**Kick-off: four-wheel robot car kit**

Schools and hobby clubs ask us for a small four-wheel robot car, with a distance sensor that turns to look around, to teach programming. We mould small gears and fittings and assemble circuit boards. I expect 10,000 kits a year. It is a cheap product, and cost comes first.

**Use**
- Dry indoor floors, 10 to 35 °C, supervised.
- Carries 0.5 kg of the user's own equipment, bolted on with M3 screws.
- With that load: 0.5 m/s on the level, starts on a 10 degree ramp, and turns round in a maze lane 350 mm wide.
- At least 10 mm clear under the body when driving freely. It must also be able to follow a line on the floor.
- The sensor looks at least 75 degrees to each side, and swings across within a second. A later edition may tilt it as well, so leave provision.
- A blocked wheel must not overheat its motor, and reversed cells must do no harm.

**Limits**
- 300 x 180 x 125 mm, sensor and leads included.
- 0.9 kg with cells, without the load.

**Must fit**
- Three protected 18650 cells in series (18.6 x 69.5 mm, 11.1 V), charged outside the car.
- A controller on the Arduino Uno outline and hole pattern.
- The HC-SR04 ranging module, which the lessons are written for.
- Hobby wheels and gear motors already in classrooms: shaft 5.4 mm, 3.7 over two flats, 9 mm out of each side; two M3 holes 17.5 mm apart, 20 mm from the shaft.

**Making it**
- Our presses take nothing over 100 mm.
- Hole layouts change each school year, and a change must not wait for a tool.
- The customer builds the car with hand tools and never solders.

## Design

**What a tight lane asks of four wheels**

I start with weight. I allow 0.66 kg for the car, 0.15 kg for the cells and 0.5 kg for the load: 1.3 kg, or about 3.2 N a wheel.

The 350 mm lane decides the steering. A steered front axle at 30 degrees, on a wheelbase of 114 mm, turns at 114 / tan 30° = 197 mm, so a U-turn takes over half a metre. Running the two sides at different speeds turns the car on the spot. The price is sideways scrub.

Could two driven wheels do that and save two motors? The idle pair would have to be dragged sideways. With friction at 0.7, each driven tyre must push 0.7 × 3.2 × 114/66 = 3.9 N, but it can only grip 2.2 N. So all four wheels are driven. Each then needs up to 0.7 × 3.2 × 57/66 × 0.033 = 0.064 N m to turn on the spot. The ramp asks less: 1.3 × (9.81 × sin 10° + 1) = 3.5 N to pull away at 1 m/s², which is 0.029 N m a wheel, or about 0.032 with rolling drag.

**One motor, one ratio**

The pack gives 11.1 V and an L298N bridge drops about 2 V, so I take a size 130 motor wound for 9 V: 9,100 rpm, 0.004 N m stalled. On 66 mm wheels a 48:1 gearbox gives 190 rpm, or 0.65 m/s. After the drops a stalled motor draws about 0.55 A. With 60 % left after the gears, the wheel gets 0.004 × 0.55/0.67 × 48 × 0.6 = 0.095 N m. At 24:1 that halves to 0.048 and the car can't turn. At 120:1 it crawls at 0.26 m/s.

Continuous torque is about 0.04 N m at 0.3 A. That covers the ramp, and turning on the spot is a matter of seconds.

The train is 9:27 through a crown gear, then 9:36, 18:27 and 12:32, all module 0.5. The crown gear lets the motor lie along the car. The crown and third gears share a 2 mm steel pin, 11.25 mm from the output shaft, and the second gear runs loose on the shaft itself. Two axes therefore carry every gear but the motor's pinion. Acetal and nylon alternate from gear to gear. Only the second gear runs acetal on acetal, on the shaft and against the output gear's face, under a light load and with grease.

At 40,000 gearboxes a year the gears and the shaft are moulded, and so are the two ABS shells, with 1.3 mm walls. A strap of 0.8 mm PET sheet, die-cut and bent hot, snaps over hooks and holds the motor in its sleeve without screws.

The output shaft carries the wheel. With the whole weight on two wheels, 6.4 N acts 16.7 mm outside the root of the flats, and 4.5 N of side grip acts at 33 mm: 255 N mm. The cored double-flat section has about 10 mm³, so it sees 26 MPa. Acetal yields near 60. But the shaft turns, so the stress reverses, and the flats start at a sharp step. Fatigue at that notch must be worked out before release; if it fails, the step needs a radius.

**Two decks from one drawing**

The motors lie back to back, with 3.8 mm between their shaft ends, so the wheelbase can hardly be shorter. A single low deck would leave 41 mm between the inner ends of the output shafts. The controller is 53 wide and the cell holder 59, so they don't fit there. A single high deck would lift the line sensor far off the floor. I use two decks on 30 mm brass posts: motors between them, boards, cells and head on top. The gearboxes and their tabs reach 46 mm above the floor, and the upper deck starts at 50.

At 255 mm long the decks are beyond our presses, and their holes change yearly, so they are laser-cut from 3 mm acrylic. Both are the same piece; each carries some holes that only the other uses. The load of 5 N at mid-span gives 5 × 195/4 = 244 N mm. Counting only 80 mm of width, that is 244 / (80 × 9/6) = 2 MPa, with a sag near 1.4 mm.

Each gearbox stands on moulded ribs and is clamped by two M3 x 30 screws between two acrylic tabs, whose heads pull up under the lower deck. Those heads are the lowest point, 13 mm above the floor.

**Wheels**

The rim is moulded in ABS with a socket for the standard shaft. One crush rib on each flat takes up tolerance, and the flats carry the torque. The rubber tyre is moulded 0.5 mm small on the radius and stretched between the rim's flanges. I estimate that it grips with 0.6 N m, well above the stall torque; samples must confirm it.

**The head**

A 9 g servo standing on the deck would put the ranger above it, about 13 mm higher, and leave 1 mm of the height limit. So the servo hangs shaft down. Its horn is keyed into a fixed nylon base, and its case turns with a two-part nylon yoke. The ranger is tied to the yoke's front, beside the case. Swinging 30 g at 35 mm up to 500 degrees a second in 0.05 s takes 0.03 × 0.035² × 175 = 0.006 N m; the servo stalls at 0.15. The yoke's arms carry a pivot and a horn seat for a later tilt cradle.

**Current and leads**

Each side's two motors share one bridge of the driver and draw 1.1 to 1.3 A stalled, against its 2 A. Each motor's minus lead also runs through a strap fuse of its own, glued to the can. At the drives' rating the chip loses about 3 W, so it gets an extruded aluminium sink. A slotted guard of moulded nylon, held by the driver board's two front screws, keeps fingers off sink and chip. A 2 A converter on the driver makes the 5 V. The pack has a strap fuse that holds 2.6 A and a 6 A switch.

The controller stands on 15 mm posts, so its underside is at 68 and the tyre tops at 66. A shield plugs onto it. Two keyed ribbons of different widths, 6 and 14 ways, run to the driver and the sensors, so they can't be swapped. At the far ends, the housings for ranger, driver and line sensor aren't keyed, so the instructions must show which way round they go. The ranger's cores have a loop for the full swing. The line sensor has a clip: it parks on the upper deck, and pushes onto the lower deck's nose to look at the floor.

**Building and opening it**

We solder the boards, the motor leads and the fuses. The customer fits the gearboxes and posts to the lower deck; then head, holder, switch and board posts to the upper deck while its underside is free; then joins the decks, mounts the boards and the sink's guard, and presses on the wheels. For service, four deck screws and four motor plugs free the upper deck with the whole supply on it.

**Check against the brief**

- Load of 0.5 kg: met for strength: with boards, head and cells the deck sees about 3 MPa, some 9 at a hole, and acrylic breaks near 70. The upper deck is crowded, so the load bolts to the side tabs or stands on posts above the boards; there is no clear platform.
- 0.5 m/s: met by calculation at 11.1 V, 0.65 less about a tenth for drag in gears and tyres. With the cells down to 9.6 V it falls just short, at 0.65 × 7.6/9.1 − 0.065 = 0.48 m/s; to be tested. A faster ratio would take torque from the turn, so I ask the buyer whether that will do on nearly empty cells.
- Ramp: met, 0.032 N m needed against 0.04 continuous. There is no brake.
- Lane: the room is met, since the car sweeps 282 mm about its centre. The turn takes up to 0.064 N m of the 0.095 at a friction of 0.7; grippier floors and low cells eat up that margin, so it is to be tested. Each pair of motors then draws up to about 0.8 A, slightly more than its fuse holds for long, so turns must be short.
- Clearance: met, 13 mm. Line following: provided, with the lamps about 7 mm above the floor; to be tested. The clip is moved by hand.
- Sensor: met, 90 degrees each way and 0.36 s across. Tilt provision: met.
- Blocked wheel: missed in part. A stalled pair should open its bridge's resettable fuse as the board warms, which needs timing on samples. One stalled motor draws 0.55 A, which the fuse holds, and 0.55² × 13.5 = 4 W heats its winding. So each motor has its own thermal cut-out, the strap fuse on its can. It holds 1.1 A at 25 °C but only 0.4 A at 60 °C, so a hot motor's 0.55 A should open it. Until stalled samples prove that it opens in time, and that a long climb at 0.3 A or repeated turns at 0.4 A don't open it, the need isn't met and the car needs supervision. Four of them add to the cost.
- Reversed cells: a reversed pack is blocked by a transistor on the driver. With one cell reversed it passes 3.7 V, but under 9 V the converter and bridges shut off. Both are to be tested.
- Size: met, 268 x 158 x 111 mm with the sensor at its worst angle.
- Mass: about 0.81 kg with cells against 0.9, an estimate with under a tenth in hand, so the first kit must be weighed.
- Controller, ranger and gearbox holes: met. The cell bays are 18.6 mm wide, which leaves the cells no play; the holder's maker must confirm the fit. The shaft has the standard size at the root of its flats, but tapers by 0.17 mm to its end for the mould, so the grip of existing wheels is to be tested.
- No soldering, hand tools only: met but for the switch, whose leads need push-on receptacles that aren't in the model yet.
- Press size and yearly hole changes: met; the largest part we mould is the 66 mm tyre.
- Rooms at 35 °C: the driver chip's heat is to be tested. At 3 W the chip runs at about 90 °C and a bare sink near 80, which burns fingers, so the slotted guard covers both. It slows the air, so the test must be run with it on, and must show how hot the guard itself gets. Long turns on the spot with the load cost 4 W and bring the chip to 115 °C even with a bare sink; if the guard adds too much, the sink must grow.
- Cost: not costed, though it comes first. It stays open until the parts are priced at 10,000 kits a year.

design.py (build123d, millimetres) builds the pieces and their assembly, and ends with product, the parts list, where each made piece names the folder of its shop programs. Its other words: bodies: what moves as one, the first standing still; joins: how the copies of a body hold; joints: a tree, each at 0 in the pose drawn; holds_by: the pair that keeps a setting, or hand, or load; couples: gears, screws, belts and cables; rolls: how it runs on the floor; cables: drawn only; order: each copy with the way it comes from, and how far; show: about six seconds of the product at work; along: threaded on before the wire is fixed; in_place: wound, tied or threaded where it sits; carries: the load of its use; yearly: how many are made in a year; spec: the ratings, loads, sizes and flows of such a product; drives: what moves each axis; tools: tool points with their payload. Part 1 of 3:

FILE: design.py
"""Four-wheel skid-steer robot car with a panning ultrasonic ranger. +x is the rear, -y the car's left."""
import math

from build123d import *


UP = (Align.CENTER, Align.CENTER, Align.MIN)
DOWN = (Align.CENTER, Align.CENTER, Align.MAX)
FLIP = Rot(180, 0, 0)
SIDES = (-1, 1)
QUARTERS = [(-1, -1), (-1, 1), (1, -1), (1, 1)]  # front left, front right, rear left, rear right
DRAFT, PIN_DRAFT = 1, 0.6
SHUT_OFF = 3  # the lean of an edge along which the halves of a mould shut on each other
M3_HOLE, DECK_HOLE = 3.2, 3.3
NUT_H, LOCK_NUT_H, WASHER_T = 2.4, 4, 0.5

# Axes
AXLE_X = 57
WHEEL_R = 33
PAN_X = -97
PAN_POSE = 16
PAN_TRAVEL = 180

# Decks
SHEET = 3
LOWER_Z = 17
POST_L = 30
UPPER_Z = LOWER_Z + SHEET + POST_L
DECK_TOP = UPPER_Z + SHEET
NOSE_X = 127.5
NOSE_END = (122, 40)
TIP = (93, 75.5)
WAIST_Y = 50.5
WING_X, WING_Y = 18, 74.5
POST_AT = (97.5, 51.5)
PORT_X, PORT_D = 98, 16.2
NOSE_SLOT_X, NOSE_SLOT_L, NOSE_SLOT_W = 114.5, 65, DECK_HOLE
TIP_SLOT, TIP_SLOT_W = ((112, 38.5), (99.5, 63)), 4
WINDOW_X, WINDOW_YS, WINDOW = 92.5, (17, 25, 33), (7.5, 3.4)
CROSS_Y, CROSS_ARMS = 23, ((18, 4.5), (6.5, 12))
WING_SLOT_Y, WING_SLOT = 49, (13.5, 4)
LEAD_SLOT_AT, LEAD_SLOT = (18.5, 15.7), (7.5, 3.5)
EDGE_HOLES = [(122.5, 7), (114.2, 48.5), (107.2, 59.5), (7, 69.5)]  # in each quarter
PAIRED_HOLES = [(0, 56.5), (-11, 46), (55, 42.5), (84, 43), (-56, 34.5), (-87.5, 45.5), (-81.5, 45), (58, 33.5)]  # on each side
SUPPLY_HOLES = [(58.5, -11), (58.5, -2)]
SPARE_HOLES = [(-75, 0), (-72, 13.5), (2, 0)]

# Gearbox: z is the output axis and points to the wheel, the shells part at z = 0, the motor lies at -x
BOX_Y = 38.9
BOX_HALF_W, BOX_HALF_T = 11.2, 9.4
BOX_CORNER = 5
BOX_WALL = 1.3
BOX_FILLET = BOX_WALL / 2  # in the inside corners
MOTOR_X = -26.5
SLEEVE_L, SLEEVE_HALF_T = 11, 8.7
MOUNT_X, MOUNT_Y, MOUNT_D = -20, 8.75, 3.3
MOUNT_HOLES = [(MOUNT_X, side * MOUNT_Y) for side in SIDES]
SEAT_Y, SEAT_RIBS = WHEEL_R - LOWER_Z - SHEET, ((-5.1, 1.3), (0, 3), (5.1, 1.3))  # between the tabs
CASE_SCREWS, CASE_SCREW_Z = [(-24, side * 8.3) for side in SIDES], -4.4
PEG_AT, PEG_D, PEG_L = 8.35, 1.5, 2
LUG_X, LUG_W, LUG_T = 14, 5.4, 3
HOOK_X, HOOK_L, HOOK_W, HOOK_H = -31.5, 3.4, 3.6, 0.8
PIN_X, PIN_D, PIN_L, PIN_Z = -11.25, 2, 18, -7.8
MOTOR_D, MOTOR_FLATS, CAN_L, CAP_L, MOTOR_BOSS_D, MOTOR_BOSS_H = 20.1, 15.1, 20, 5, 6.1, 1.6
MOTOR_SHAFT_D, MOTOR_SHAFT_L, TAG_Y, TAG_L = 2, 9, 6.6, 3
CAP_BOSS_D, CAP_BOSS_H, MOTOR_STUB = 10, 2.3, 1.3  # size 130 motor: the shaft's rear end stands out of the cap's boss
STRAP_T, STRAP_W, STRAP_BEND, STRAP_TIP_X = 0.8, 10, 2, -26.7
STRAP_PRELOAD = 0.3  # the strap's back is bowed this far, and presses the motor home with 5 N
STRAP_BACK_X = MOTOR_X - CAN_L - CAP_L - CAP_BOSS_H + STRAP_PRELOAD
STRAP_WINDOW = (HOOK_L + 0.2, HOOK_W + 0.4)
STRAP_HOLE_D = 3.2  # the strap bears on the cap's boss, clear of the turning shaft
MOTOR_FUSE, MOTOR_FUSE_X, FUSE_TAB, FUSE_TAB_Z = (3.6, 13, 0.8), -42, (2.4, 18, 0.2), 0.4  # on the can's outer flat, with room to swell under the strap

# Gears, 3 x 4 x 1.5 x 8/3 = 48:1
MODULE, PRESSURE, TOOTH_THINNING = 0.5, 20, 0.05
PINION, CROWN, SECOND, SECOND_PINION, THIRD, THIRD_PINION, OUTPUT = 9, 27, 36, 18, 27, 12, 32
SHIFT = {PINION: 0.4, SECOND: -0.4, THIRD_PINION: 0.45, OUTPUT: 0.09}
# Long teeth, in modules: the contact ratio is 1.1 or more when the three running fits of a mesh have moved its axes 0.225 apart
ADDENDUM, DEDENDUM = {PINION: 0.9, SECOND: 1.2, SECOND_PINION: 1.1, THIRD: 1.1, THIRD_PINION: 0.95, OUTPUT: 1.15}, 1.35
PINION_L = 5
CROWN_Z, CROWN_ROOT_Z, CROWN_TIP_Z, CROWN_RADII = -4.2, -3.1, -2.05, (6.6, 7.15, 7.7)
SECOND_Z, SECOND_T = -1.4, 2.2
THIRD_Z, THIRD_T = 3.2, 1.8
OUTPUT_Z, OUTPUT_T = 5.3, 2.4
END_PLAY = 0.1
RUN_PLAY = 0.15  # on the diameter, in every running bore
GATE_R, GATE_DIMPLE = {CROWN: 4.6, SECOND: 6, THIRD: 4.6}, (2.2, 0.3)  # the gates lie sunk, and clear of the thrust faces
SHAFT_D, SHAFT_FLATS, SHAFT_OUT = 5.4, 3.7, 9  # the TT motor's double-flat shaft
SHAFT_END, FLATS_Z = BOX_HALF_T + SHAFT_OUT, BOX_HALF_T + 1
JOURNAL_D, SEAT_D, SHAFT_CORE_D = 5.6, 5.9, 2
GRIP, DISC_GRIP = 0.02, 0.12
CRUSH, CRUSH_R = 0.1, 0.3  # height and radius of the crush ribs in the pressed bores
DISC_D, DISC_T, DISC_HUB_D, DISC_HUB_L, DISC_SLOTS = 25, 1.6, 8.4, 4, 20

# Motor tab
TAB_STEM, TAB_HEAD, TAB_HEAD_H, TAB_ABOVE_AXLE = 11.6, 17, 4, 13
TAB_X = AXLE_X + MOUNT_X
TAB_PLAY, TAB_SETTING = 0.5, 0.7

# Wheel: z points outward from the rim's inner edge
RIM_Y, RIM_W = 54, 24
FLANGE_R, FLANGE_T, BEAD_R = 26.75, 1.2, 25.6
BARREL_R, RING_R = 24, 22.3
SPOKES, SPOKE_BACK_Z, SPOKE_FACE_Z, SPOKE_TIP_W, SPOKE_SPREAD, SPOKE_WALL = 5, 16.8, 22.8, 5.2, 14.5, 1.4
DISH_R, DISH_FLAT_R, DISH_Z = 8.3, 4, 19.8
HUB_D, HUB_Z = 8.4, -4.2
SOCKET_FLOOR_Z = BOX_Y + SHAFT_END - RIM_Y
TYRE_W, TYRE_WALL, TREAD_H, TREAD_BLOCKS = 25.6, 2.3, 0.7, 24
TYRE_STRETCH = 0.5  # on the radius: the beads grip the rim with 0.6 N m
WHEEL_POSE_TEETH = (1, -1, 8, -1)

# Head: z = 0 on the deck, the pan axis is z, the ranger looks along -x
BASE_L, BASE_W, BASE_T, BASE_X = 37, 31, 2.5, -2.5
BASE_HOLES = [(BASE_X + 15 * a, 12 * b) for a, b in QUARTERS]
COLLAR_R, COLLAR_WALL, COLLAR_H = 10.7, 1.3, 9.3
HORN_Z, HORN_T, HORN_HUB_D, HORN_FLOOR = 5.6, 1.5, 7.2, 1.4
HORN_ARMS = ((16.4, 4.6), (4, 15.6))
SERVO_L, SERVO_W, SERVO_EARS, SERVO_EAR_T, SERVO_AXIS = 22.8, 12.2, 32.3, 2.5, 6.1  # SG90 pattern
SERVO_UP, SERVO_DOWN, SERVO_COLLAR_H, SPLINE_D, SPLINE_H = 6.8, 15.9, 4, 4.8, 3
SERVO_MID = SERVO_AXIS - SERVO_L / 2
SERVO_SCREWS = [(SERVO_MID + a * 9.7, b * 4.4, -SERVO_DOWN) for a, b in QUARTERS]
HORN_WEB, HORN_SCREW_L, HORN_SCREW_Z, SPLINE_HOLE = 1.2, 8, 3.2, 5
SERVO_Z = HORN_Z + HORN_WEB + SPLINE_H + SERVO_COLLAR_H + SERVO_UP
YOKE_FRONT, YOKE_REAR, YOKE_LOW, YOKE_TOP, YOKE_HALF_W = -22.5, 12.5, 16.6, 30, 8
SHELF_T, ARM_T = 2, 2.5
ARM_Y = {-1: 13, 1: 16}  # inner faces of the left and the right arm
TILT_X, TILT_Z, ARM_TIP_R = -25, 42.5, 5.3
ARM_KNEE_X, STRUT_X, STRUT_W = -12.5, -19, 5
YOKE_SCREWS = [(-19.7, 25), (9.4, 25)]
RANGER_L, RANGER_H, RANGER_Y, RANGER_Z = 43, 20, -4.5, 26.6
CAN_D, CAN_H, CAN_PITCH = 16, 12, 25
RANGER_PIN_Y, RANGER_PIN_BACK, RANGER_PIN_REACH = 8.4, 3.9, 9.5
TIE_W, TIE_T, TIE_HEAD = 2.5, 1, (4.6, 3.6, 4.4)

# Boards
PCB, PITCH = 1.6, 2.54
BOARD_POST_L = 15
POST_AF, POST_STUD = 4.7, 6
BOARD_Z = DECK_TOP + BOARD_POST_L
UNO_AT = (-64.6, 53)
UNO_L, UNO_STEP_X, UNO_W = 68.58, 66.04, 53.34
UNO_HOLES = [(13.97, 2.54), (15.24, 50.8), (UNO_STEP_X, 7.62), (UNO_STEP_X, 35.56)]  # Arduino Uno pattern
# The upper digital row has 8 ways instead of 10, to clear the screw head
STACK_ROWS = {"power": (27.94, 2.54, 8), "high": (23.88, 50.8, 8), "low": (45.72, 50.8, 8), "analogue": (50.8, 2.54, 6)}
SOCKET_H, HEADER_H, HEADER_PIN, PIN_ENGAGED = 8.5, 2.5, 0.64, 6
UNO_CAPS, SMALL_CAP = [(19.5, 11.5), (27, 11.5)], (6.3, 5.4)
SHIELD_Z = BOARD_Z + PCB + SOCKET_H + HEADER_H
SHIELD_CORNER = (12, -2.5)
SHIELD_TERMINAL, SHIELD_JUMPER = (16.5, 3.4, -90), (17, 10.8, 0)
SENSOR_PORT_AT, DRIVE_PORT_AT, PORT_W, PORT_H, RIBBON_Z = (32.5, 44), (54, 44), 8.9, 9, 10.7  # IEC 60603-13 box headers
DRIVER_AT, DRIVER_L, DRIVER_HOLE_PITCH = (22, 4.5), 43, 37
DRIVER_HOLES = [(a * DRIVER_HOLE_PITCH / 2, b * DRIVER_HOLE_PITCH / 2) for a, b in QUARTERS]
SINK_X, SINK_W, SINK_L, SINK_H, SINK_FINS, SINK_FIN_L, SINK_BASE, SINK_FIN_T = -21.5, 23, 15.5, 25, 6, 6.5, 3, 1.2
CHIP_X, CHIP_SCREW_Z, CHIP_TAB_T = SINK_X + SINK_FIN_L + SINK_BASE, 19, 1.6  # Multiwatt 15: the legs end 22.1 below the screw, and pass through the board
SINK_PINS, SINK_PIN_D, SINK_PIN_L, SINK_PIN_IN = [(CHIP_X - SINK_BASE / 2, side * 9.9) for side in SIDES], 1.5, 7, 4  # soldered
CHIP_ROWS = (9.66, 4.58)  # Multiwatt 15: odd and even legs, from the back of the tab
GUARD_GAP, GUARD_WALL, GUARD_SILL, GUARD_RIM, GUARD_SLOT, GUARD_BAR = 1, 1.2, 4.5, 7.5, 2.6, 2  # the sill clears the chip's legs, and the slots start at the rim
TERMINAL_PITCH, TERMINAL_W, TERMINAL_H, TERMINAL_WIRE_Z = 5, 7.6, 10, 3.5
MOTOR_TERMINALS, SUPPLY_TERMINAL = [(7.3, -17.4, 0), (7.3, 17.4, 180)], (17.5, -7.7, 90)
DRIVER_CAPS, LARGE_CAP = [(3.6, -6.5), (10.8, 6.6)], (8, 10.5)
CONTROL_X, CONTROL_Y = 19.2, 7.65
DRIVER_JUMPERS = [(CONTROL_X - PITCH / 2, CONTROL_Y + side * 2.5 * PITCH, 0) for side in SIDES] + [(10.9, -9.5, 90)]
STRIP_AT = (-5, -36)
STRIP_SENSORS, STRIP_PITCH, STRIP_W, STRIP_NOTCH = 4, 11.8, 13.5, (1.2, 1)
STRIP_HOLE_Y, STRIP_HOLE_D = -1.2, 3
STRIP_XS = [(k - (STRIP_SENSORS - 1) / 2) * STRIP_PITCH for k in range(STRIP_SENSORS)]
STRIP_HEADER_Y, STRIP_PIN_Z, STRIP_PIN_REACH, LAMP_Y, LAMP_D = 2, 3.8, 8.5, -4.3, 5

# Line clip, in the strip's frame: its fork grips a web of the upper deck, or the lower deck's nose by the two middle edge holes
CLIP_H, CLIP_T, CLIP_Y, CLIP_SPINE_W = 3.4, 1.2, -3, 3.6
FINGER_X, FINGER_W, BARB_H, BARB_L, TONGUE_W, FOOT_X = EDGE_HOLES[0][1], 2.4, 0.5, 2, 5, 15.6
CLIP_PEG_D, CLIP_PEG_LEAD = STRIP_HOLE_D + GRIP, (0.2, 0.35)
DIAMOND_W, DIAMOND_LAND = 1.8, 0.6  # the second peg is relieved along the spine, for the scatter in the pegs' pitch

# Wiring. The pins of each end, along its own x:
SUPPLY_POLES, CONTROL_PINS = ["PACK", "GND", "+5V"], ["IN1", "IN2", "IN3", "IN4"]
STRIP_PINS, RANGER_PINS, SERVO_PINS = ["+5V", "OUT", "GND"], ["GND", "ECHO", "TRIG", "+5V"], ["brown", "red", "orange"]
# The cores of the two ribbons, from pin 1 of their ports on: the shield's net, and the pin at the far end
DRIVE_CORES = {"D3": "IN4", "D5": "IN3", "D6": "IN2", "D11": "IN1", "+5V": "+5V", "GND": "GND"}
RANGER_CORES = {"GND": "GND", "A0": "ECHO", "A1": "TRIG", "+5V": "+5V"}
SERVO_CORES = {"GND": "brown", "+5V": "red", "D9": "orange"}
LINE_CORES = {"A2": (0, "OUT"), "+5V": (1, "+5V"), "A3": (1, "OUT"), "GND": (1, "GND"), "A4": (2, "OUT"), "A5": (3, "OUT")}  # which sensor, which pin
DRIVE_PORT_NETS, SENSOR_PORT_NETS = [*DRIVE_CORES], [*RANGER_CORES, *SERVO_CORES, "-", *LINE_CORES]
CORE_D, CORE_PITCH, HOUSING_L = 1.1, PITCH / 2, 14
INLINE_PITCH, INLINE_L, INLINE_H, INLINE_WALL, INLINE_DEPTH, INLINE_OUT = 2.5, 13, 5.6, 0.8, 7, 5
MOTOR_SOCKET_AT, SERVO_SOCKET_AT, TAPE, TAPE_T = (6, 59), (-88, -39.5), 8, 1

# Cell holder: three bays for protected 18650 cells (18.6 x 69.5), which the user puts in
HOLDER_AT, HOLDER_W, HOLDER_L, HOLDER_H = (89.5, 1.5), 59, 77, 21
BAY_PITCH, BAY_W, HOLDER_END, HOLDER_FLOOR, CELL_Z = 19.3, 18.6, 1.5, 2, 11.3
BAY_END = HOLDER_L / 2 - HOLDER_END
DIVIDER_H, DIVIDER_END_H, BUTTON_FLANGE = 10.5, 14.5, 0.5
HOLDER_HOLES, HOLDER_SCREW_Z = [(-BAY_PITCH, -24), (BAY_PITCH, 24)], 1.8  # heads sunk clear of the cells
HOLDER_LEADS, HOLDER_LEAD_Z, LEAD_CROSSING = (-15, -5), 5, (BAY_PITCH / 2, 2 - BAY_END, 3.3)
FUSE_SIZE, FUSE_AT = (3.6, 20, 0.9), (5.9, 2)  # in the corner under the first cell

# Power switch: a 21 x 15 snap-in rocker on top of the deck, to the right of the head
SWITCH_AT, SWITCH_RIM, SWITCH_CUT, SWITCH_DEPTH, SWITCH_TILT = (-79, 29.5), (21, 15, 2), (19.4, 13), 12.5, 10
SWITCH_TAB_XS, SWITCH_TAB, ROCKER_R, ROCKER_W = (0, 7), (0.8, 4.8, 7.5), 8.3, 11

# Where the units stand
DRIVES = [Plane((a * AXLE_X, b * BOX_Y, WHEEL_R), x_dir=(a, 0, 0), z_dir=(0, b, 0)).location for a, b in QUARTERS]
OUTPUTS = [drive * Rot(0, 0, teeth * 360 / OUTPUT) for drive, teeth in zip(DRIVES, WHEEL_POSE_TEETH)]
WHEELS = [output * Pos(0, 0, RIM_Y - BOX_Y) for output in OUTPUTS]
MOTORS = [drive * Plane((MOTOR_X, 0, 0), x_dir=(0, 0, -1), z_dir=(1, 0, 0)).location for drive in DRIVES]
BASE = Pos(PAN_X, 0, DECK_TOP)
HEAD = BASE * Rot(0, 0, PAN_POSE)
SERVO = HEAD * Location((0, 0, SERVO_Z), (180, 0, 0))
RANGER = HEAD * Plane((YOKE_FRONT, RANGER_Y, RANGER_Z), x_dir=(0, -1, 0), z_dir=(-1, 0, 0)).location
UNO = Location((*UNO_AT, BOARD_Z), (0, 0, -90))
SHIELD = Location((*UNO_AT, SHIELD_Z), (0, 0, -90))
DRIVER = Pos(*DRIVER_AT, BOARD_Z)
STRIP = Pos(*STRIP_AT, DECK_TOP + CLIP_H)
HOLDER = Pos(*HOLDER_AT, DECK_TOP)
FUSE = HOLDER * Pos(-BAY_PITCH, -BAY_END, HOLDER_FLOOR)
SWITCH = Location((*SWITCH_AT, DECK_TOP), (0, 0, -90))
MOTOR_SOCKETS = [Location((a * MOTOR_SOCKET_AT[0], b * MOTOR_SOCKET_AT[1], UPPER_Z - TAPE_T), (0, 0, 90 + 90 * b)) for a, b in QUARTERS]
SERVO_SOCKET = Location((*SERVO_SOCKET_AT, UPPER_Z - TAPE_T), (0, 0, -90))


def spot(place, x=0, y=0, z=0):
    """A point of a unit, in the car's frame."""
    return (place * Pos(x, y, z)).position


def on_top(board, x, y, turn=0):
    return board * Location((x, y, PCB), (0, 0, turn))


def row_middle(x, y, ways):
    return x + (ways - 1) * PITCH / 2, y


DECK_POSTS = [(a * POST_AT[0], b * POST_AT[1]) for a, b in QUARTERS]
BOARD_POSTS = [tuple(spot(board, *hole))[:2] for board, holes in ((UNO, UNO_HOLES), (DRIVER, DRIVER_HOLES)) for hole in holes]
GUARD_POSTS = BOARD_POSTS[len(UNO_HOLES):][:2]  # the driver's front screws hold the sink's guard too
BASE_SCREWS = [tuple(spot(BASE, *hole))[:2] for hole in BASE_HOLES]
HOLDER_SCREWS = [tuple(spot(HOLDER, *hole))[:2] for hole in HOLDER_HOLES]
LONG_ROWS = [row for row in STACK_ROWS.values() if row[2] == 8]


def polar(r, degrees):
    return r * math.cos(math.radians(degrees)), r * math.sin(math.radians(degrees))


def shut_off(length):
    """How far such an edge leans over its length."""
    return length * math.tan(math.radians(SHUT_OFF))


# ---------------------------------------------------------------- chassis

def make_deck():
    notch_y = BOX_Y + BOX_HALF_T - TAB_PLAY / 2
    notch = [TAB_X + side * (TAB_STEM + TAB_PLAY) / 2 for side in SIDES]
    with BuildPart() as deck:
        with BuildSketch() as plan:
            with BuildLine():
                nose = ThreePointArc((NOSE_END[0], -NOSE_END[1]), (NOSE_X, 0), NOSE_END)
                flank = TangentArc(NOSE_END, TIP, tangent=nose % 1)
                recess = Polyline(TIP, (TIP[0], WAIST_Y), (notch[1], WAIST_Y), (notch[1], notch_y), (notch[0], notch_y),
                                  (notch[0], WAIST_Y), (WING_X, WAIST_Y), (WING_X, WING_Y), (0, WING_Y))
                mirror([flank, *recess.edges()], Plane.XZ)
                Line((0, -WING_Y), (0, WING_Y))
            make_face()
            mirror(about=Plane.YZ)
            fillet([v for v in plan.vertices() if abs(v.Y) > WAIST_Y + 1], 1.5)
            for a, b in QUARTERS:
                with Locations((a * AXLE_X, b * CROSS_Y)):
                    for arm in CROSS_ARMS:
                        Rectangle(*arm, mode=Mode.SUBTRACT)
                with Locations((a * TAB_X, b * (BOX_Y - BOX_HALF_T - SHEET / 2))):
                    Rectangle(TAB_STEM + TAB_PLAY, SHEET + TAB_PLAY, mode=Mode.SUBTRACT)
                with Locations([(a * WINDOW_X, b * y) for y in WINDOW_YS]):
                    Rectangle(*WINDOW, mode=Mode.SUBTRACT)
                inner, outer = (Vector(a * x, b * y) for x, y in TIP_SLOT)
                SlotCenterPoint((inner + outer) / 2, outer, TIP_SLOT_W, mode=Mode.SUBTRACT)
            for side in SIDES:
                with Locations((side * PORT_X, 0)):
                    Circle(PORT_D / 2, mode=Mode.SUBTRACT)
                with Locations((side * NOSE_SLOT_X, 0)):
                    SlotOverall(NOSE_SLOT_L, NOSE_SLOT_W, rotation=90, mode=Mode.SUBTRACT)
                with Locations((0, side * WING_SLOT_Y)):
                    Rectangle(*WING_SLOT, mode=Mode.SUBTRACT)
                with Locations((LEAD_SLOT_AT[0], side * LEAD_SLOT_AT[1])):
                    Rectangle(*LEAD_SLOT, mode=Mode.SUBTRACT)
            with Locations(SWITCH_AT):
                Rectangle(*SWITCH_CUT, rotation=90, mode=Mode.SUBTRACT)
            for side, width in ((1, 2 * FINGER_X + FINGER_W), (-1, TONGUE_W)):  # the line clip parks astride the web between these
                with Locations((STRIP_AT[0], STRIP_AT[1] + CLIP_Y + side * SHEET)):
                    Rectangle(width + 0.4, SHEET, mode=Mode.SUBTRACT)
            # The head's two front screws stand in the nose slot.
            with Locations(DECK_POSTS + BOARD_POSTS + BASE_SCREWS[2:] + HOLDER_SCREWS + SUPPLY_HOLES + SPARE_HOLES
                           + [(a * x, b * y) for x, y in EDGE_HOLES for a, b in QUARTERS]
                           + [(x, side * y) for x, y in PAIRED_HOLES for side in SIDES]):
                Circle(DECK_HOLE / 2, mode=Mode.SUBTRACT)
        extrude(amount=SHEET)
    return deck.part


def make_motor_tab():
    """The origin lies between the two screws. Its slots let the head be pushed up tight under the lower deck while the gearbox stands on it."""
    shoulder = LOWER_Z - WHEEL_R
    with BuildPart() as tab:
        with BuildSketch() as plan:
            with Locations((0, shoulder)):
                Rectangle(TAB_STEM, TAB_ABOVE_AXLE - shoulder, align=UP[1:])
                Rectangle(TAB_HEAD, TAB_HEAD_H, align=DOWN[1:])
            levels = plan.vertices().group_by(Axis.Y)
            fillet(levels[0] + levels[-1], 2)
            with GridLocations(0, 2 * MOUNT_Y, 1, 2):
                SlotCenterToCenter(TAB_SETTING, M3_HOLE, rotation=90, mode=Mode.SUBTRACT)
        extrude(amount=SHEET)
    return tab.part


# ---------------------------------------------------------------- gear motor

def involute(angle):
    return math.tan(angle) - angle


def half_tooth(teeth):
    """Half a tooth's angle at the base circle, in radians."""
    pressure = math.radians(PRESSURE)
    return (math.pi / 2 + 2 * SHIFT.get(teeth, 0) * math.tan(pressure) - TOOTH_THINNING / MODULE) / teeth + involute(pressure)


def gear_outline(teeth, phase=0):
    """An involute spur gear with a tooth on +x, turned by phase tooth pitches."""
    pitch_r, shift = MODULE * teeth / 2, MODULE * SHIFT.get(teeth, 0)
    base_r = pitch_r * math.cos(math.radians(PRESSURE))
    tip_r = pitch_r + shift + MODULE * ADDENDUM[teeth]
    root_r = pitch_r + shift - DEDENDUM * MODULE
    start_r = max(base_r, root_r)
    flank = [(r, math.degrees(half_tooth(teeth) - involute(math.acos(base_r / r)))) for r in (start_r, (2 * start_r + tip_r) / 3, tip_r)]
    step = 360 / teeth
    with BuildSketch() as outline:
        with BuildLine():
            for k in range(teeth):
                middle = (k + phase) * step
                for side in SIDES:
                    ThreePointArc(*[polar(r, middle + side * half) for r, half in flank])
                    if root_r < start_r:
                        Line(*[polar(r, middle + side * flank[0][1]) for r in (root_r, start_r)])
                Line(*[polar(tip_r, middle + side * flank[-1][1]) for side in SIDES])
                Line(polar(root_r, middle + flank[0][1]), polar(root_r, middle + step - flank[0][1]))
        make_face()
    return outline.sketch


def crown_tooth_section(r):
    """A face-gear tooth at radius r: the rack tooth that meshes with the motor pinion there."""
    rolling_r = r * PINION / CROWN
    pressure = math.acos(MODULE * PINION / 2 * math.cos(math.radians(PRESSURE)) / rolling_r)
    width = 2 * rolling_r * (math.pi / PINION - half_tooth(PINION) + involute(pressure)) - 2 * TOOTH_THINNING
    root, tip = (width / 2 - (z + rolling_r) * math.tan(pressure) for z in (CROWN_ROOT_Z, CROWN_TIP_Z))
    with BuildSketch(Plane.YZ.offset(r)) as section:
        Polygon((-root, CROWN_ROOT_Z), (root, CROWN_ROOT_Z), (tip, CROWN_TIP_Z), (-tip, CROWN_TIP_Z), align=None)
    return section.sketch


def double_flat(d, flats):
    with BuildSketch() as outline:
        Circle(d / 2)
        Rectangle(flats, d + 1, mode=Mode.INTERSECT)
    return outline.sketch


def ribbed(bore, across, ribs):
    """A bore's outline with crush ribs, which stand on a circle of that diameter."""
    with BuildSketch() as outline:
        add(bore)
        with PolarLocations(across / 2 + CRUSH_R - CRUSH, ribs):
            Circle(CRUSH_R, mode=Mode.SUBTRACT)
    return outline.sketch


def pin_socket(d):
    """The outline of a pressed bore for a steel pin."""
    return ribbed(Circle((d - GRIP) / 2, mode=Mode.PRIVATE), d - GRIP, 3)


def shaft_socket(grip):
    """The outline of a socket for the TT motor's shaft, with a crush rib on each flat."""
    return ribbed(double_flat(SHAFT_D - grip, SHAFT_FLATS - grip), SHAFT_FLATS - grip, 2)


def core_pins(places, d, z0, z1):
    """Moulded holes of d at z0, which narrow toward z1."""
    with BuildPart() as pins:
        with BuildSketch(Plane.XY.offset(z0)):
            with Locations(places):
                Circle(d / 2)
        extrude(amount=z1 - z0, taper=PIN_DRAFT)
    return pins.part


def seat_d(z):
    """The drafted output shaft's diameter at z, under its gear."""
    return SEAT_D - 2 * (OUTPUT_Z - z) * math.tan(math.radians(PIN_DRAFT))


def gate_dimple(teeth, back):
    d, depth = GATE_DIMPLE
    with BuildPart() as dimple:
        with Locations((0, GATE_R[teeth], back)):
            Cone(d / 2 + depth, d / 2, depth, align=UP)
    return dimple.part


def make_motor_pinion():
    bore = pin_socket(MOTOR_SHAFT_D)
    with BuildPart() as pinion:
        extrude(gear_outline(PINION), PINION_L)
        extrude(bore, PINION_L, mode=Mode.SUBTRACT)
    return pinion.part


def make_crown_gear():
    with BuildPart() as tooth:
        loft([crown_tooth_section(r) for r in CROWN_RADII], ruled=True)
    with BuildPart() as gear:
        with Locations((0, 0, CROWN_Z)):
            Cylinder(CROWN_RADII[-1] + 0.15, CROWN_ROOT_Z - CROWN_Z, align=UP)
            Cylinder(3.3, SECOND_Z - END_PLAY - CROWN_Z, align=UP)  # the second gear's rim runs on this shoulder
        with PolarLocations(0, CROWN):
            add(tooth.part)
        extrude(Pos(0, 0, SECOND_Z - END_PLAY) * gear_outline(PINION), THIRD_Z - SECOND_Z)
        Hole((PIN_D + RUN_PLAY) / 2)
        add(gate_dimple(CROWN, CROWN_Z), mode=Mode.SUBTRACT)
    return gear.part


def make_second_gear():
    """Turns freely on the output shaft; its bore has the shaft's draft."""
    top = OUTPUT_Z - END_PLAY
    with BuildPart() as gear:
        extrude(Pos(0, 0, SECOND_Z) * gear_outline(SECOND, 0.5), SECOND_T)
        extrude(Pos(0, 0, SECOND_Z + SECOND_T) * gear_outline(SECOND_PINION), top - SECOND_Z - SECOND_T)
        add(core_pins([(0, 0)], seat_d(top) + RUN_PLAY, top, SECOND_Z), mode=Mode.SUBTRACT)
        add(gate_dimple(SECOND, SECOND_Z), mode=Mode.SUBTRACT)
    return gear.part


def make_third_gear():
    with BuildPart() as gear:
        extrude(Pos(0, 0, THIRD_Z) * gear_outline(THIRD, 0.5), THIRD_T)
        extrude(Pos(0, 0, THIRD_Z + THIRD_T) * gear_outline(THIRD_PINION), BOX_HALF_T - BOX_WALL - END_PLAY - THIRD_Z - THIRD_T)
        Hole((PIN_D + RUN_PLAY) / 2)
        add(gate_dimple(THIRD, THIRD_Z), mode=Mode.SUBTRACT)
    return gear.part


def make_output_shaft():
    collar_z = BOX_HALF_T - BOX_WALL - END_PLAY
    with BuildPart() as shaft:
        extrude(Pos(0, 0, OUTPUT_Z) * gear_outline(OUTPUT, 0.5), OUTPUT_T)
        with Locations((0, 0, OUTPUT_Z)):
            Cylinder(4, collar_z - OUTPUT_Z, align=UP)  # thrust collar
        for side, d, root in ((1, JOURNAL_D, collar_z), (-1, SEAT_D, OUTPUT_Z)):
            with BuildSketch(Plane.XY.offset(root)):
                Circle(d / 2)
            extrude(amount=side * FLATS_Z - root, taper=PIN_DRAFT)
            extrude(Pos(0, 0, side * FLATS_Z) * double_flat(SHAFT_D, SHAFT_FLATS), side * (SHAFT_END - FLATS_Z), taper=PIN_DRAFT)
        ends = shaft.faces().filter_by(Plane.XY).sort_by(Axis.Z)
        chamfer(ends[0].edges() + ends[-1].edges(), 0.3)
        for side in SIDES:  # cored from both ends, to keep the wall even
            add(core_pins([(0, 0)], SHAFT_CORE_D, side * SHAFT_END, side), mode=Mode.SUBTRACT)
    return shaft.part


def drafted_block(x0, x1, half_w, height, corner=0):
    """Stands on z = 0 and narrows toward height, which may be negative."""
    with BuildPart() as block:
        with BuildSketch() as plan:
            with Locations(((x0 + x1) / 2, 0)):
                Rectangle(x1 - x0, 2 * half_w)
            if corner:
                fillet(plan.vertices().group_by(Axis.X)[-1], corner)
        extrude(amount=height, taper=DRAFT)
    return block.part


def cradle(x0, x1, r, half_t, side):
    """Half of a motor-shaped prism along x, with drafted ends."""
    with BuildPart() as prism:
        Cylinder(r, -4 * x0, rotation=(0, 90, 0))
        add(drafted_block(x0, x1, r + 2, side * half_t), mode=Mode.INTERSECT)
    return prism.part


def motor_room(side):
    with BuildPart() as room:
        add(cradle(MOTOR_X - SLEEVE_L - 3, MOTOR_X + 0.1, MOTOR_D / 2 + 0.05, MOTOR_FLATS / 2 + 0.05, side))
        flat, end = room.faces().sort_by(Axis.Z)[-1 if side > 0 else 0], room.faces().sort_by(Axis.X)[-1]
        fillet(flat.edges().filter_by(Axis.X) + [edge for edge in end.edges() if abs(edge.center().Z) > BOX_FILLET], BOX_FILLET)
    return room.part


def gear_room(side):
    inner = BOX_HALF_W - BOX_WALL
    back, neck_x, neck_y = MOTOR_X + BOX_WALL + 0.1, MOUNT_X + 2.8, 5.7
    with BuildPart() as room:
        with BuildSketch() as plan:
            with BuildLine():
                Polyline((0, inner), (neck_x, inner), (neck_x, neck_y), (back, neck_y), (back, -neck_y), (neck_x, -neck_y), (neck_x, -inner), (0, -inner))
                ThreePointArc((0, -inner), (inner, 0), (0, inner))
            make_face()
            fillet(plan.vertices().filter_by_position(Axis.X, back, neck_x), 1.5 * BOX_FILLET)
        extrude(amount=BOX_HALF_T - BOX_WALL, dir=(0, 0, side), taper=DRAFT)
        fillet(room.faces().sort_by(Axis.Z)[-1 if side > 0 else 0].edges(), BOX_FILLET)
    return room.part


def gearbox_shell(side):
    """What base (side -1) and lid (side 1) share: walls, seat ribs, motor sleeve, strap hook and mounting holes."""
    with BuildPart() as shell:
        add(drafted_block(MOTOR_X, BOX_HALF_W, BOX_HALF_W, side * BOX_HALF_T, BOX_CORNER))
        fillet(shell.faces().sort_by(Axis.Z)[-1 if side > 0 else 0].edges(), 0.5)
        for x, width in SEAT_RIBS:  # on both edges, so that either may stand on the deck
            add(drafted_block(MOUNT_X + x - width / 2, MOUNT_X + x + width / 2, SEAT_Y, side * BOX_HALF_T))
        add(cradle(MOTOR_X - SLEEVE_L, MOTOR_X + 1, BOX_HALF_W - 0.05, SLEEVE_HALF_T, side))
        with BuildSketch(Plane.XZ):  # the strap rides up the ramp and drops behind it
            Polygon(*[(x, side * z) for x, z in ((HOOK_X - HOOK_L / 2, SLEEVE_HALF_T), (HOOK_X + HOOK_L / 2, SLEEVE_HALF_T),
                                                 (HOOK_X + HOOK_L / 2, SLEEVE_HALF_T + HOOK_H), (HOOK_X + 0.7, SLEEVE_HALF_T + HOOK_H))], align=None)
        extrude(amount=HOOK_W / 2, both=True)
        add(gear_room(side), mode=Mode.SUBTRACT)
        add(motor_room(side), mode=Mode.SUBTRACT)
        with Locations((MOTOR_X, 0, 0)):
            Cylinder(MOTOR_BOSS_D / 2 + 0.05, 4, rotation=(0, 90, 0), mode=Mode.SUBTRACT)
        add(core_pins(MOUNT_HOLES, MOUNT_D, 0, side * BOX_HALF_T), mode=Mode.SUBTRACT)
    return shell.part


def make_gearbox_base():
    floor, pin_seat = BOX_WALL - BOX_HALF_T, pin_socket(PIN_D)
    with BuildPart() as base:
        add(gearbox_shell(-1))
        for x, r, top in ((0, 4.2, CROWN_Z - 0.4), (PIN_X, 2.3, CROWN_Z - END_PLAY)):
            with BuildSketch(Plane.XY.offset(floor)):
                with Locations((x, 0)):
                    Circle(r)
            extrude(amount=top - floor, taper=DRAFT)
        floor_face = base.faces().filter_by(Plane.XY).filter_by_position(Axis.Z, floor - 0.01, floor + 0.01)[0]
        fillet([wire.edge() for wire in floor_face.inner_wires()], BOX_FILLET)  # the bosses' roots
        with BuildSketch(Plane.XY.offset(CROWN_Z - 0.4)):  # takes the wheel's inward thrust, through the second gear's hub
            Circle(4.1)
            split(bisect_by=Plane.YZ.offset(-1.5))
        extrude(amount=SECOND_Z - END_PLAY - CROWN_Z + 0.4, taper=DRAFT)
        with BuildSketch():
            SlotCenterPoint((LUG_X - 0.7, 0), (LUG_X, 0), LUG_W)
            with Locations((LUG_X - 2.2, 0)):
                Rectangle(3, LUG_W)
        extrude(amount=-LUG_T, taper=DRAFT)
        with Locations((LUG_X, 0)):
            Hole(1.4)
        add(core_pins([(0, 0)], seat_d(0) + RUN_PLAY, 0, -BOX_HALF_T), mode=Mode.SUBTRACT)
        extrude(Pos(PIN_X, 0, PIN_Z) * pin_seat, -PIN_Z, mode=Mode.SUBTRACT)
        with Locations([(PEG_AT, b * PEG_AT) for b in SIDES]):
            Hole(PEG_D / 2 + 0.06, PEG_L + 0.5)
        for d, mouth in ((2, 0), (3.5, -BOX_HALF_T)):  # clearance holes and counterbores
            add(core_pins(CASE_SCREWS, d, mouth, CASE_SCREW_Z), mode=Mode.SUBTRACT)
    return base.part


def make_gearbox_lid():
    ceiling, pin_seat = BOX_HALF_T - BOX_WALL, pin_socket(PIN_D)
    with BuildPart() as lid:
        add(gearbox_shell(1))
        with Locations((0, 0, BOX_HALF_T)):
            Cylinder(4.2, 0.8, align=UP)
        with Locations((PIN_X, 0, BOX_HALF_T)):
            Cylinder(2, 2, align=UP)  # stub that holds the gear pin's end
        with Locations([(PEG_AT, b * PEG_AT) for b in SIDES]):
            Cylinder(PEG_D / 2, PEG_L, align=DOWN)
        add(core_pins([(0, 0)], JOURNAL_D + RUN_PLAY, ceiling - END_PLAY, FLATS_Z), mode=Mode.SUBTRACT)
        extrude(Pos(PIN_X, 0) * pin_seat, PIN_Z + PIN_L + 0.2, mode=Mode.SUBTRACT)
        with Locations((PIN_X, 0, ceiling)):
            Cone(PIN_D / 2 + 0.3, PIN_D / 2 - 0.2, 0.5, align=UP, mode=Mode.SUBTRACT)  # lead-in
        add(core_pins(CASE_SCREWS, 1.4, 0, 6.5), mode=Mode.SUBTRACT)
    return lid.part


def make_motor_strap():
    with BuildPart() as strap:
        with BuildSketch(Plane.XZ) as section:
            for grow, mode in ((STRAP_T, Mode.ADD), (0, Mode.SUBTRACT)):
                with Locations((STRAP_BACK_X - grow, 0)):
                    RectangleRounded(-STRAP_BACK_X, 2 * (SLEEVE_HALF_T + grow), STRAP_BEND + grow, align=(Align.MIN, Align.CENTER), mode=mode)
            split(bisect_by=Plane.YZ.offset(STRAP_TIP_X), keep=Keep.BOTTOM)
        extrude(amount=STRAP_W / 2, both=True)
        with Locations((HOOK_X + (HOOK_L - STRAP_WINDOW[0]) / 2, 0)):
            Box(*STRAP_WINDOW, 3 * BOX_HALF_T, mode=Mode.SUBTRACT)
        with Locations(Plane.YZ.offset(STRAP_BACK_X)):
            Hole(STRAP_HOLE_D / 2, STRAP_T)
    return strap.part


def make_motor_can():
    with BuildPart() as can:
        extrude(double_flat(MOTOR_D, MOTOR_FLATS), -CAN_L)
        fillet(can.faces().sort_by(Axis.Z)[-1].edges(), 0.9)
        Cylinder(MOTOR_BOSS_D / 2, MOTOR_BOSS_H, align=UP)
        Hole(MOTOR_SHAFT_D / 2 + 0.02)
    return can.part


def make_motor_cap():
    with BuildPart() as cap:
        extrude(Pos(0, 0, -CAN_L) * double_flat(MOTOR_D - 0.4, MOTOR_FLATS - 0.4), -CAP_L)
        fillet(cap.faces().sort_by(Axis.Z)[0].edges(), 1.2)
        with Locations((0, 0, -CAN_L - CAP_L)):
            Cylinder(CAP_BOSS_D / 2, CAP_BOSS_H, align=DOWN)
            with GridLocations(0, 2 * TAG_Y, 1, 2):
                Box(2, 0.4, TAG_L, align=DOWN)  # solder tags
            Hole(MOTOR_SHAFT_D / 2 + 0.02)
    return cap.part


def make_motor_rotor():
    with BuildPart() as rotor:
        with Locations((0, 0, MOTOR_SHAFT_L)):
            Cylinder(MOTOR_SHAFT_D / 2, MOTOR_SHAFT_L + CAN_L + CAP_L + CAP_BOSS_H + MOTOR_STUB, align=DOWN)
        chamfer(rotor.edges().group_by(Axis.Z)[-1], 0.2)
    return rotor.part


def make_motor_fuse():
    """Lies on the can's flat at z = 0; its tabs reach out on both sides of the strap."""
    with BuildPart() as fuse:
        Box(*MOTOR_FUSE, align=UP)
        with Locations((0, 0, FUSE_TAB_Z)):
            Box(*FUSE_TAB, align=UP)
    return fuse.part


def make_encoder_disc():
    with BuildPart() as disc:
        Cylinder(DISC_D / 2, DISC_T, align=UP)
        with BuildSketch():
            Circle(DISC_HUB_D / 2)
        extrude(amount=DISC_HUB_L, taper=DRAFT)
        with PolarLocations(DISC_D / 2 - 3.2, DISC_SLOTS):
            Box(3.6, 1.3, 3 * DISC_T, mode=Mode.SUBTRACT)
        extrude(shaft_socket(DISC_GRIP), DISC_HUB_L, mode=Mode.SUBTRACT)
    return disc.part


# ---------------------------------------------------------------- wheel

def spoke_window():
    """The opening between two spokes, on +x."""
    half = 180 / SPOKES
    tip = Vector(RING_R, -SPOKE_TIP_W / 2).rotate(Axis.Z, half)
    slope = math.radians(half + SPOKE_SPREAD)
    valley = tip.X - tip.Y / math.tan(slope)
    with BuildSketch() as window:
        Polygon((valley, 0), (valley + RING_R, -RING_R * math.tan(slope)), (valley + RING_R, RING_R * math.tan(slope)), align=None)
        Circle(RING_R, mode=Mode.INTERSECT)
        fillet(window.vertices().sort_by(Axis.X)[0], 3.5)
        fillet(window.vertices().group_by(Axis.X)[-1], 1)
    return window.sketch


def make_rim():
    hollow = SPOKE_FACE_Z - SPOKE_BACK_Z - SPOKE_WALL - 0.2
    with BuildPart() as rim:
        with BuildSketch(Plane.XZ):
            with BuildLine():
                Polyline((DISH_FLAT_R, DISH_Z), (0, DISH_Z), (0, HUB_Z), (HUB_D / 2 - 0.25, HUB_Z), (HUB_D / 2, SPOKE_BACK_Z), (BARREL_R - 0.1, SPOKE_BACK_Z),
                         (BARREL_R + 0.2, 0.5), (BARREL_R + 0.7, 0), (FLANGE_R, 0), (FLANGE_R, FLANGE_T), (BEAD_R, FLANGE_T + 0.2),
                         (BEAD_R, RIM_W - FLANGE_T - 0.2), (FLANGE_R, RIM_W - FLANGE_T), (FLANGE_R, RIM_W - 0.4), (FLANGE_R - 0.4, RIM_W),
                         (BARREL_R + 0.6, RIM_W), (BARREL_R + 0.2, RIM_W - 0.6), (RING_R + 1.1, RIM_W - 0.7), (RING_R + 0.8, SPOKE_FACE_Z), (DISH_R, SPOKE_FACE_Z))
                RadiusArc((DISH_R, SPOKE_FACE_Z), (DISH_FLAT_R, DISH_Z), 9)
            make_face()
        revolve(axis=Axis.Z)
        with BuildSketch(Plane.XY.offset(SPOKE_BACK_Z)) as windows:
            with PolarLocations(0, SPOKES, 180 / SPOKES):
                add(spoke_window())
        extrude(amount=SPOKE_FACE_Z - SPOKE_BACK_Z, taper=-2 * DRAFT, mode=Mode.SUBTRACT)
        face = rim.faces().filter_by(Plane.XY).filter_by_position(Axis.Z, SPOKE_FACE_Z - 0.01, SPOKE_FACE_Z + 0.01)[0]
        fillet([edge for wire in face.inner_wires() for edge in wire.edges()], 0.4)
        with BuildSketch(Plane.XY.offset(SPOKE_BACK_Z)):  # the spokes are hollow at the back
            with PolarLocations((DISH_R + RING_R + 1) / 2, SPOKES):
                Trapezoid(SPOKE_TIP_W + 3.2, RING_R - DISH_R - 2, 90 - SPOKE_SPREAD, rotation=-90)
        extrude(amount=hollow, taper=DRAFT, mode=Mode.SUBTRACT)
        with BuildSketch(Plane.XY.offset(SPOKE_BACK_Z)):
            Circle(DISH_R + 0.6)
            Circle(HUB_D / 2 + 0.3, mode=Mode.SUBTRACT)
        extrude(amount=DISH_Z - SPOKE_BACK_Z - SPOKE_WALL, mode=Mode.SUBTRACT)
        with Locations((0, 0, SPOKE_FACE_Z + 0.7)):
            for r in (12.5, 18):
                with PolarLocations(r, SPOKES):
                    Sphere(0.9, mode=Mode.SUBTRACT)  # dimples
        extrude(Pos(0, 0, BOX_Y + FLATS_Z - RIM_Y) * shaft_socket(GRIP), SHAFT_END - FLATS_Z, taper=PIN_DRAFT, mode=Mode.SUBTRACT)
        extrude(Pos(0, 0, HUB_Z) * double_flat(SHAFT_D + 0.7, SHAFT_FLATS + 0.7), 0.6, taper=45, mode=Mode.SUBTRACT)  # lead-in
        add(core_pins([(0, 0)], 3.2, SOCKET_FLOOR_Z, DISH_Z - SPOKE_WALL), mode=Mode.SUBTRACT)
    return rim.part


def tyre_section(grow):
    """The carcass outline about z = 0, grown outward, down to the bead seat."""
    crown, half, bore = WHEEL_R - TREAD_H + grow, TYRE_W / 2 + grow, BEAD_R - TYRE_STRETCH
    with BuildSketch(Plane.XZ) as section:
        with BuildLine():
            Polyline((crown - 1.5, -half), (bore, -half), (bore, half), (crown - 1.5, half))
            ThreePointArc((crown - 1.5, half), (crown, 0), (crown - 1.5, -half))
        make_face()
        fillet(section.sketch_local.vertices().group_by(Axis.X)[-1], 3.6 + grow)
    return section.sketch


def make_tyre():
    bead = RIM_W / 2 - FLANGE_T - 0.2
    chevron = [(-0.4, 0.8), (5.4, 0.8), (2.7, 6), (-3.1, 6)]
    shoulder = [(-2.9, 7.6), (2.9, 7.6), (2.9, 11.9), (-2.9, 11.9)]
    with BuildPart() as tyre:
        with BuildSketch(*[Plane(Rot(0, 0, k * 360 / TREAD_BLOCKS) * Plane.YZ.offset(WHEEL_R - 4).location) for k in range(TREAD_BLOCKS)]) as pads:
            for corners in (chevron, shoulder):
                Polygon(*corners, align=None)
            fillet(pads.vertices(), 0.7)
            mirror(about=Plane.XZ)
        extrude(amount=5)
        revolve(tyre_section(TREAD_H), Axis.Z, mode=Mode.INTERSECT)
        revolve(tyre_section(0), Axis.Z)
        with BuildSketch(Plane.XZ):  # room for the rim's flanges
            for side in SIDES:
                Polygon(*[(r, side * z) for r, z in ((BEAD_R - 1, bead), (BEAD_R, bead), (FLANGE_R, bead + 0.2), (FLANGE_R, RIM_W / 2),
                                                     (FLANGE_R + 1, TYRE_W / 2 + 0.2), (BEAD_R - 1, TYRE_W / 2 + 0.2))], align=None)
        revolve(axis=Axis.Z, mode=Mode.SUBTRACT)
        with BuildSketch(Plane.XZ):  # hollow between the beads
            with BuildLine():
                roof, wall = WHEEL_R - TREAD_H - TYRE_WALL, bead - TYRE_WALL + 0.5
                Polyline((roof - 0.7, -wall), (roof - 2.2, -wall - 1.2), (BEAD_R + 0.6, -wall), (BEAD_R - 1, -wall),
                         (BEAD_R - 1, wall), (BEAD_R + 0.6, wall), (roof - 2.2, wall + 1.2), (roof - 0.7, wall))
                ThreePointArc((roof - 0.7, wall), (roof, 0), (roof - 0.7, -wall))
            make_face()
        revolve(axis=Axis.Z, mode=Mode.SUBTRACT)
    return tyre.part


# ---------------------------------------------------------------- head

def horn_outline(play=0):
    with BuildSketch() as outline:
        Circle(HORN_HUB_D / 2 + play)
        for length, width in HORN_ARMS:
            RectangleRounded(length + 2 * play, width + 2 * play, 1.2)
    return outline.sketch


def make_head_base():
    with BuildPart() as base:
        with BuildSketch():
            with Locations((BASE_X, 0)):
                RectangleRounded(BASE_L, BASE_W, 3)
        extrude(amount=BASE_T, taper=DRAFT)
        with BuildSketch():
            Circle(COLLAR_R)
        extrude(amount=COLLAR_H, taper=DRAFT)
        with BuildSketch(Plane.XY.offset(COLLAR_H)):
            Circle(COLLAR_R - COLLAR_WALL)
        extrude(amount=HORN_Z + HORN_T - COLLAR_H, taper=DRAFT, mode=Mode.SUBTRACT)
        extrude(Location((0, 0, HORN_Z), (0, 0, PAN_POSE)) * horn_outline(0.1), HORN_T, mode=Mode.SUBTRACT)
        with BuildSketch():
            Circle(COLLAR_R - COLLAR_WALL - 0.4)
        extrude(amount=HORN_Z - HORN_FLOOR, taper=DRAFT, mode=Mode.SUBTRACT)
        with Locations((0, 0, HORN_SCREW_Z)):
            Cylinder(2.6, HORN_Z - HORN_FLOOR - HORN_SCREW_Z, align=UP)  # seat of the horn's screw
        Hole(1.1)
        with Locations(BASE_HOLES):
            Hole(M3_HOLE / 2)
    return base.part


def yoke_plane(side, y):
    """Sketch plane at y from the split; its x and y are the head's x and z."""
    return Plane.XZ.offset(-side * y)


def shelf_rise(y):
    """The shelf's top climbs away from the split, which is its draft."""
    return y * math.tan(math.radians(0.7))

def servo_pocket(side):
    """The servo's case passes through the yoke, and its ears lie in a slot. Under the ears the opening widens toward the split"""
    ears_z, case_l = SERVO_Z - SERVO_EAR_T / 2, SERVO_L + 0.25
    case, ears = (ears_z + YOKE_TOP / 2, case_l, YOKE_TOP, 0.7), (ears_z, SERVO_EARS + 0.3, SERVO_EAR_T + 0.3, 0.7)
    opening = (ears_z - YOKE_TOP / 2, case_l + shut_off(SERVO_W), YOKE_TOP, SHUT_OFF)
    with BuildPart() as pocket:
        for z, length, height, taper in (case, ears, opening):
            with BuildSketch(yoke_plane(side, 0)):
                with Locations((SERVO_MID, z)):
                    Rectangle(length, height)
            extrude(amount=-side * SERVO_W / 2, taper=taper)
    return pocket.part


def yoke_half(side):
    out, arm_y, rear = (0, side, 0), ARM_Y[side], YOKE_REAR - 2.5
    foot, inset = YOKE_TOP + shelf_rise(arm_y), shut_off(arm_y)  # the shelf narrows toward the arm
    with BuildPart() as half:
        with BuildSketch(yoke_plane(side, 0)) as tub:
            with Locations((YOKE_FRONT, YOKE_LOW)):
                Rectangle(YOKE_REAR - YOKE_FRONT, YOKE_TOP - SHELF_T / 2 - YOKE_LOW, align=Align.MIN)
            fillet(tub.vertices().group_by(Axis.Y)[0], 1)
        extrude(amount=YOKE_HALF_W, dir=out, taper=0.7)
        with BuildSketch(yoke_plane(side, 0)) as root:
            with Locations((YOKE_FRONT, YOKE_TOP - SHELF_T - 0.4)):
                Rectangle(YOKE_REAR - YOKE_FRONT, SHELF_T + 0.4, align=Align.MIN)
        with BuildSketch(yoke_plane(side, arm_y)) as edge:
            with Locations((YOKE_FRONT + inset, foot - SHELF_T)):
                Rectangle(YOKE_REAR - YOKE_FRONT - 2 * inset, SHELF_T, align=Align.MIN)
        loft([root.sketch, edge.sketch])
        with BuildSketch(yoke_plane(side, arm_y)) as arm:
            Polygon((YOKE_FRONT + inset, foot - SHELF_T), (YOKE_REAR - inset, foot - SHELF_T), (YOKE_REAR - inset, foot), (rear, foot),
                    (ARM_KNEE_X, TILT_Z + ARM_TIP_R), (TILT_X, TILT_Z + ARM_TIP_R), (TILT_X, TILT_Z - ARM_TIP_R),
                    (STRUT_X, TILT_Z - ARM_TIP_R + 0.8), (STRUT_X, foot), (YOKE_FRONT + inset, foot), align=None)
            with Locations((TILT_X, TILT_Z)):
                Circle(ARM_TIP_R)
            Polygon((STRUT_X + STRUT_W, foot), (1, foot), (-9.5, foot + 7.5), (STRUT_X + STRUT_W, foot + 7.5), align=None, mode=Mode.SUBTRACT)
            fillet(arm.vertices().sort_by_distance((ARM_KNEE_X, TILT_Z + ARM_TIP_R))[0], 6)
        extrude(amount=ARM_T, dir=out)
        with BuildSketch(Plane.YZ.offset(-12), Plane.YZ.offset(2)):  # gussets
            Polygon(*[(side * y, z) for y, z in ((YOKE_HALF_W - 0.5, YOKE_TOP - 5.5), (arm_y - 1, YOKE_TOP - 1.5), (YOKE_HALF_W - 0.5, YOKE_TOP - 1.5))], align=None)
        extrude(amount=0.6, both=True)
        add(servo_pocket(side), mode=Mode.SUBTRACT)
    return half.part


def make_left_yoke():
    with BuildPart() as yoke:
        add(yoke_half(-1))
        with BuildSketch(yoke_plane(-1, ARM_Y[-1])):  # pivot of the tilt cradle, which isn't fitted
            with Locations((TILT_X, TILT_Z)):
                Circle(2)
        extrude(amount=3, dir=(0, 1, 0), taper=DRAFT)
        with BuildSketch(yoke_plane(-1, ARM_Y[-1] + ARM_T)):
            with Locations((TILT_X, TILT_Z)):
                Circle(3.4)
                Circle(1.9, mode=Mode.SUBTRACT)
        extrude(amount=1.5, dir=(0, -1, 0))
        with BuildSketch(yoke_plane(-1, 0)):
            with Locations(YOKE_SCREWS):
                Circle(1.1)
        extrude(amount=YOKE_HALF_W, dir=(0, -1, 0), mode=Mode.SUBTRACT)
    return yoke.part


def make_right_yoke():
    with BuildPart() as yoke:
        add(yoke_half(1))
        with BuildSketch(yoke_plane(1, ARM_Y[1] + ARM_T)):  # fence round the seat of a tilt horn, which isn't fitted
            for wall, mode in ((1.1, Mode.ADD), (0, Mode.SUBTRACT)):
                with Locations((TILT_X, TILT_Z)):
                    Circle(3.9 + wall, mode=mode)
                    with Locations((7, 0)):
                        SlotCenterToCenter(12, 4.4 + 2 * wall, mode=mode)
        extrude(amount=1.3, dir=(0, 1, 0))
        with BuildSketch(yoke_plane(1, ARM_Y[1])):
            with Locations((TILT_X, TILT_Z)):
                Circle(3.6)
                with Locations((6.5, 0), (11, 0)):
                    Circle(0.8)
        extrude(amount=ARM_T, dir=(0, 1, 0), mode=Mode.SUBTRACT)
        with BuildSketch(yoke_plane(1, 0)):
            with Locations(YOKE_SCREWS):
                Circle(0.85)
        extrude(amount=YOKE_HALF_W, dir=(0, 1, 0), taper=PIN_DRAFT, mode=Mode.SUBTRACT)
    return yoke.part


def make_servo_case():
    collar_z = SERVO_UP + SERVO_COLLAR_H
    with BuildPart() as case:
        with Locations((SERVO_MID, 0, -SERVO_DOWN)):
            Box(SERVO_L, SERVO_W, SERVO_UP + SERVO_DOWN, align=UP)
        fillet(case.edges().filter_by(Axis.Z) + case.edges().group_by(Axis.Z)[0], 0.6)
        with BuildSketch(Plane.XY.offset(3 - SERVO_DOWN)):  # seam of the floor
            with Locations((SERVO_MID, 0)):
                Rectangle(SERVO_L + 1, SERVO_W + 1)
                RectangleRounded(SERVO_L - 0.5, SERVO_W - 0.5, 0.5, mode=Mode.SUBTRACT)
        extrude(amount=0.25, mode=Mode.SUBTRACT)
        with BuildSketch():
            with Locations((SERVO_MID, 0)):
                RectangleRounded(SERVO_EARS, SERVO_W, 1)
                with GridLocations(SERVO_EARS - 4.5, 0, 2, 1):
                    Circle(1, mode=Mode.SUBTRACT)
        extrude(amount=SERVO_EAR_T)
        with BuildSketch(Plane.XY.offset(SERVO_UP)):
            Circle(5.8)
            with Locations((-6.6, 0)):
                Circle(2.8)
        extrude(amount=SERVO_COLLAR_H)
        with Locations((0, 0, collar_z)):
            Hole(SPLINE_D / 2 + 0.05, 3)
        with Locations(SERVO_SCREWS):
            Cylinder(1.1, 0.8, align=UP, mode=Mode.SUBTRACT)
    return case.part


def make_servo_screws():
    """The heads of the four screws that close the case."""
    with BuildPart() as screws:
        with Locations(SERVO_SCREWS):
            Cylinder(1, 0.8, align=UP)
        fillet(screws.edges().group_by(Axis.Z)[0], 0.3)
        with Locations([Location(at, (0, 0, turn)) for at in SERVO_SCREWS for turn in (0, 90)]):
            Box(1.2, 0.3, 0.4, align=UP, mode=Mode.SUBTRACT)
    return screws.part


def make_servo_output():
    top = SERVO_UP + SERVO_COLLAR_H + SPLINE_H
    with BuildPart() as output:
        with Locations((0, 0, top)):
            Cylinder(SPLINE_D / 2, SPLINE_H + 3, align=DOWN)
            with PolarLocations(SPLINE_D / 2, 21):
                Box(0.5, 0.3, SPLINE_H - 0.4, align=DOWN, mode=Mode.SUBTRACT)
            Hole(0.8, SPLINE_HOLE)
    return output.part


def make_servo_horn():
    """The cross horn, with its face on z = 0, is trimmed to the base's pocket"""
    with BuildPart() as horn:
        extrude(horn_outline(), HORN_T)
        Cylinder(HORN_HUB_D / 2, HORN_WEB + SPLINE_H - 0.5, align=UP)
        with Locations((0, 0, HORN_WEB)):
            Cylinder(SPLINE_D / 2, SPLINE_H, align=UP, mode=Mode.SUBTRACT)
        Hole(1.1)
        for r in (4.8, 6.6):
            with PolarLocations(r, 4):
                Hole(0.5)
    return horn.part


def make_ranger_board():
    """HC-SR04: its back lies on z = 0, y is up."""
    with BuildPart() as board:
        Box(RANGER_L, RANGER_H, PCB, align=UP)
        with GridLocations(RANGER_L - 3.4, RANGER_H - 3.4, 2, 2):
            Hole(0.9)
    return board.part


def make_ranger_cans():
    with BuildPart() as cans:
        with Locations([(side * CAN_PITCH / 2, 0, PCB) for side in SIDES]):
            Cylinder(CAN_D / 2, CAN_H, align=UP)
        fillet(cans.edges().group_by(Axis.Z)[-1], 0.6)
        with Locations([(side * CAN_PITCH / 2, 0, PCB + CAN_H) for side in SIDES]):
            Hole(CAN_D / 2 - 1.5, 1.2)
        with BuildSketch(Plane.XY.offset(PCB)):  # crystal
            with Locations((0, 2.2 - RANGER_H / 2)):
                SlotOverall(9.4, 3.6)
        extrude(amount=3.4)
    return cans.part


def make_ranger_mesh():
    with BuildPart() as mesh:
        with Locations([(side * CAN_PITCH / 2, 0, PCB + CAN_H - 1.2) for side in SIDES]):
            Cylinder(CAN_D / 2 - 1.5, 0.6, align=UP)
            with Locations((0, 0, 0.6)):
                with GridLocations(1.3, 0, 9, 1):
                    Box(0.5, CAN_D - 2, 0.4, mode=Mode.SUBTRACT)
                with GridLocations(0, 1.3, 1, 9):
                    Box(CAN_D - 2, 0.5, 0.4, mode=Mode.SUBTRACT)
    return mesh.part
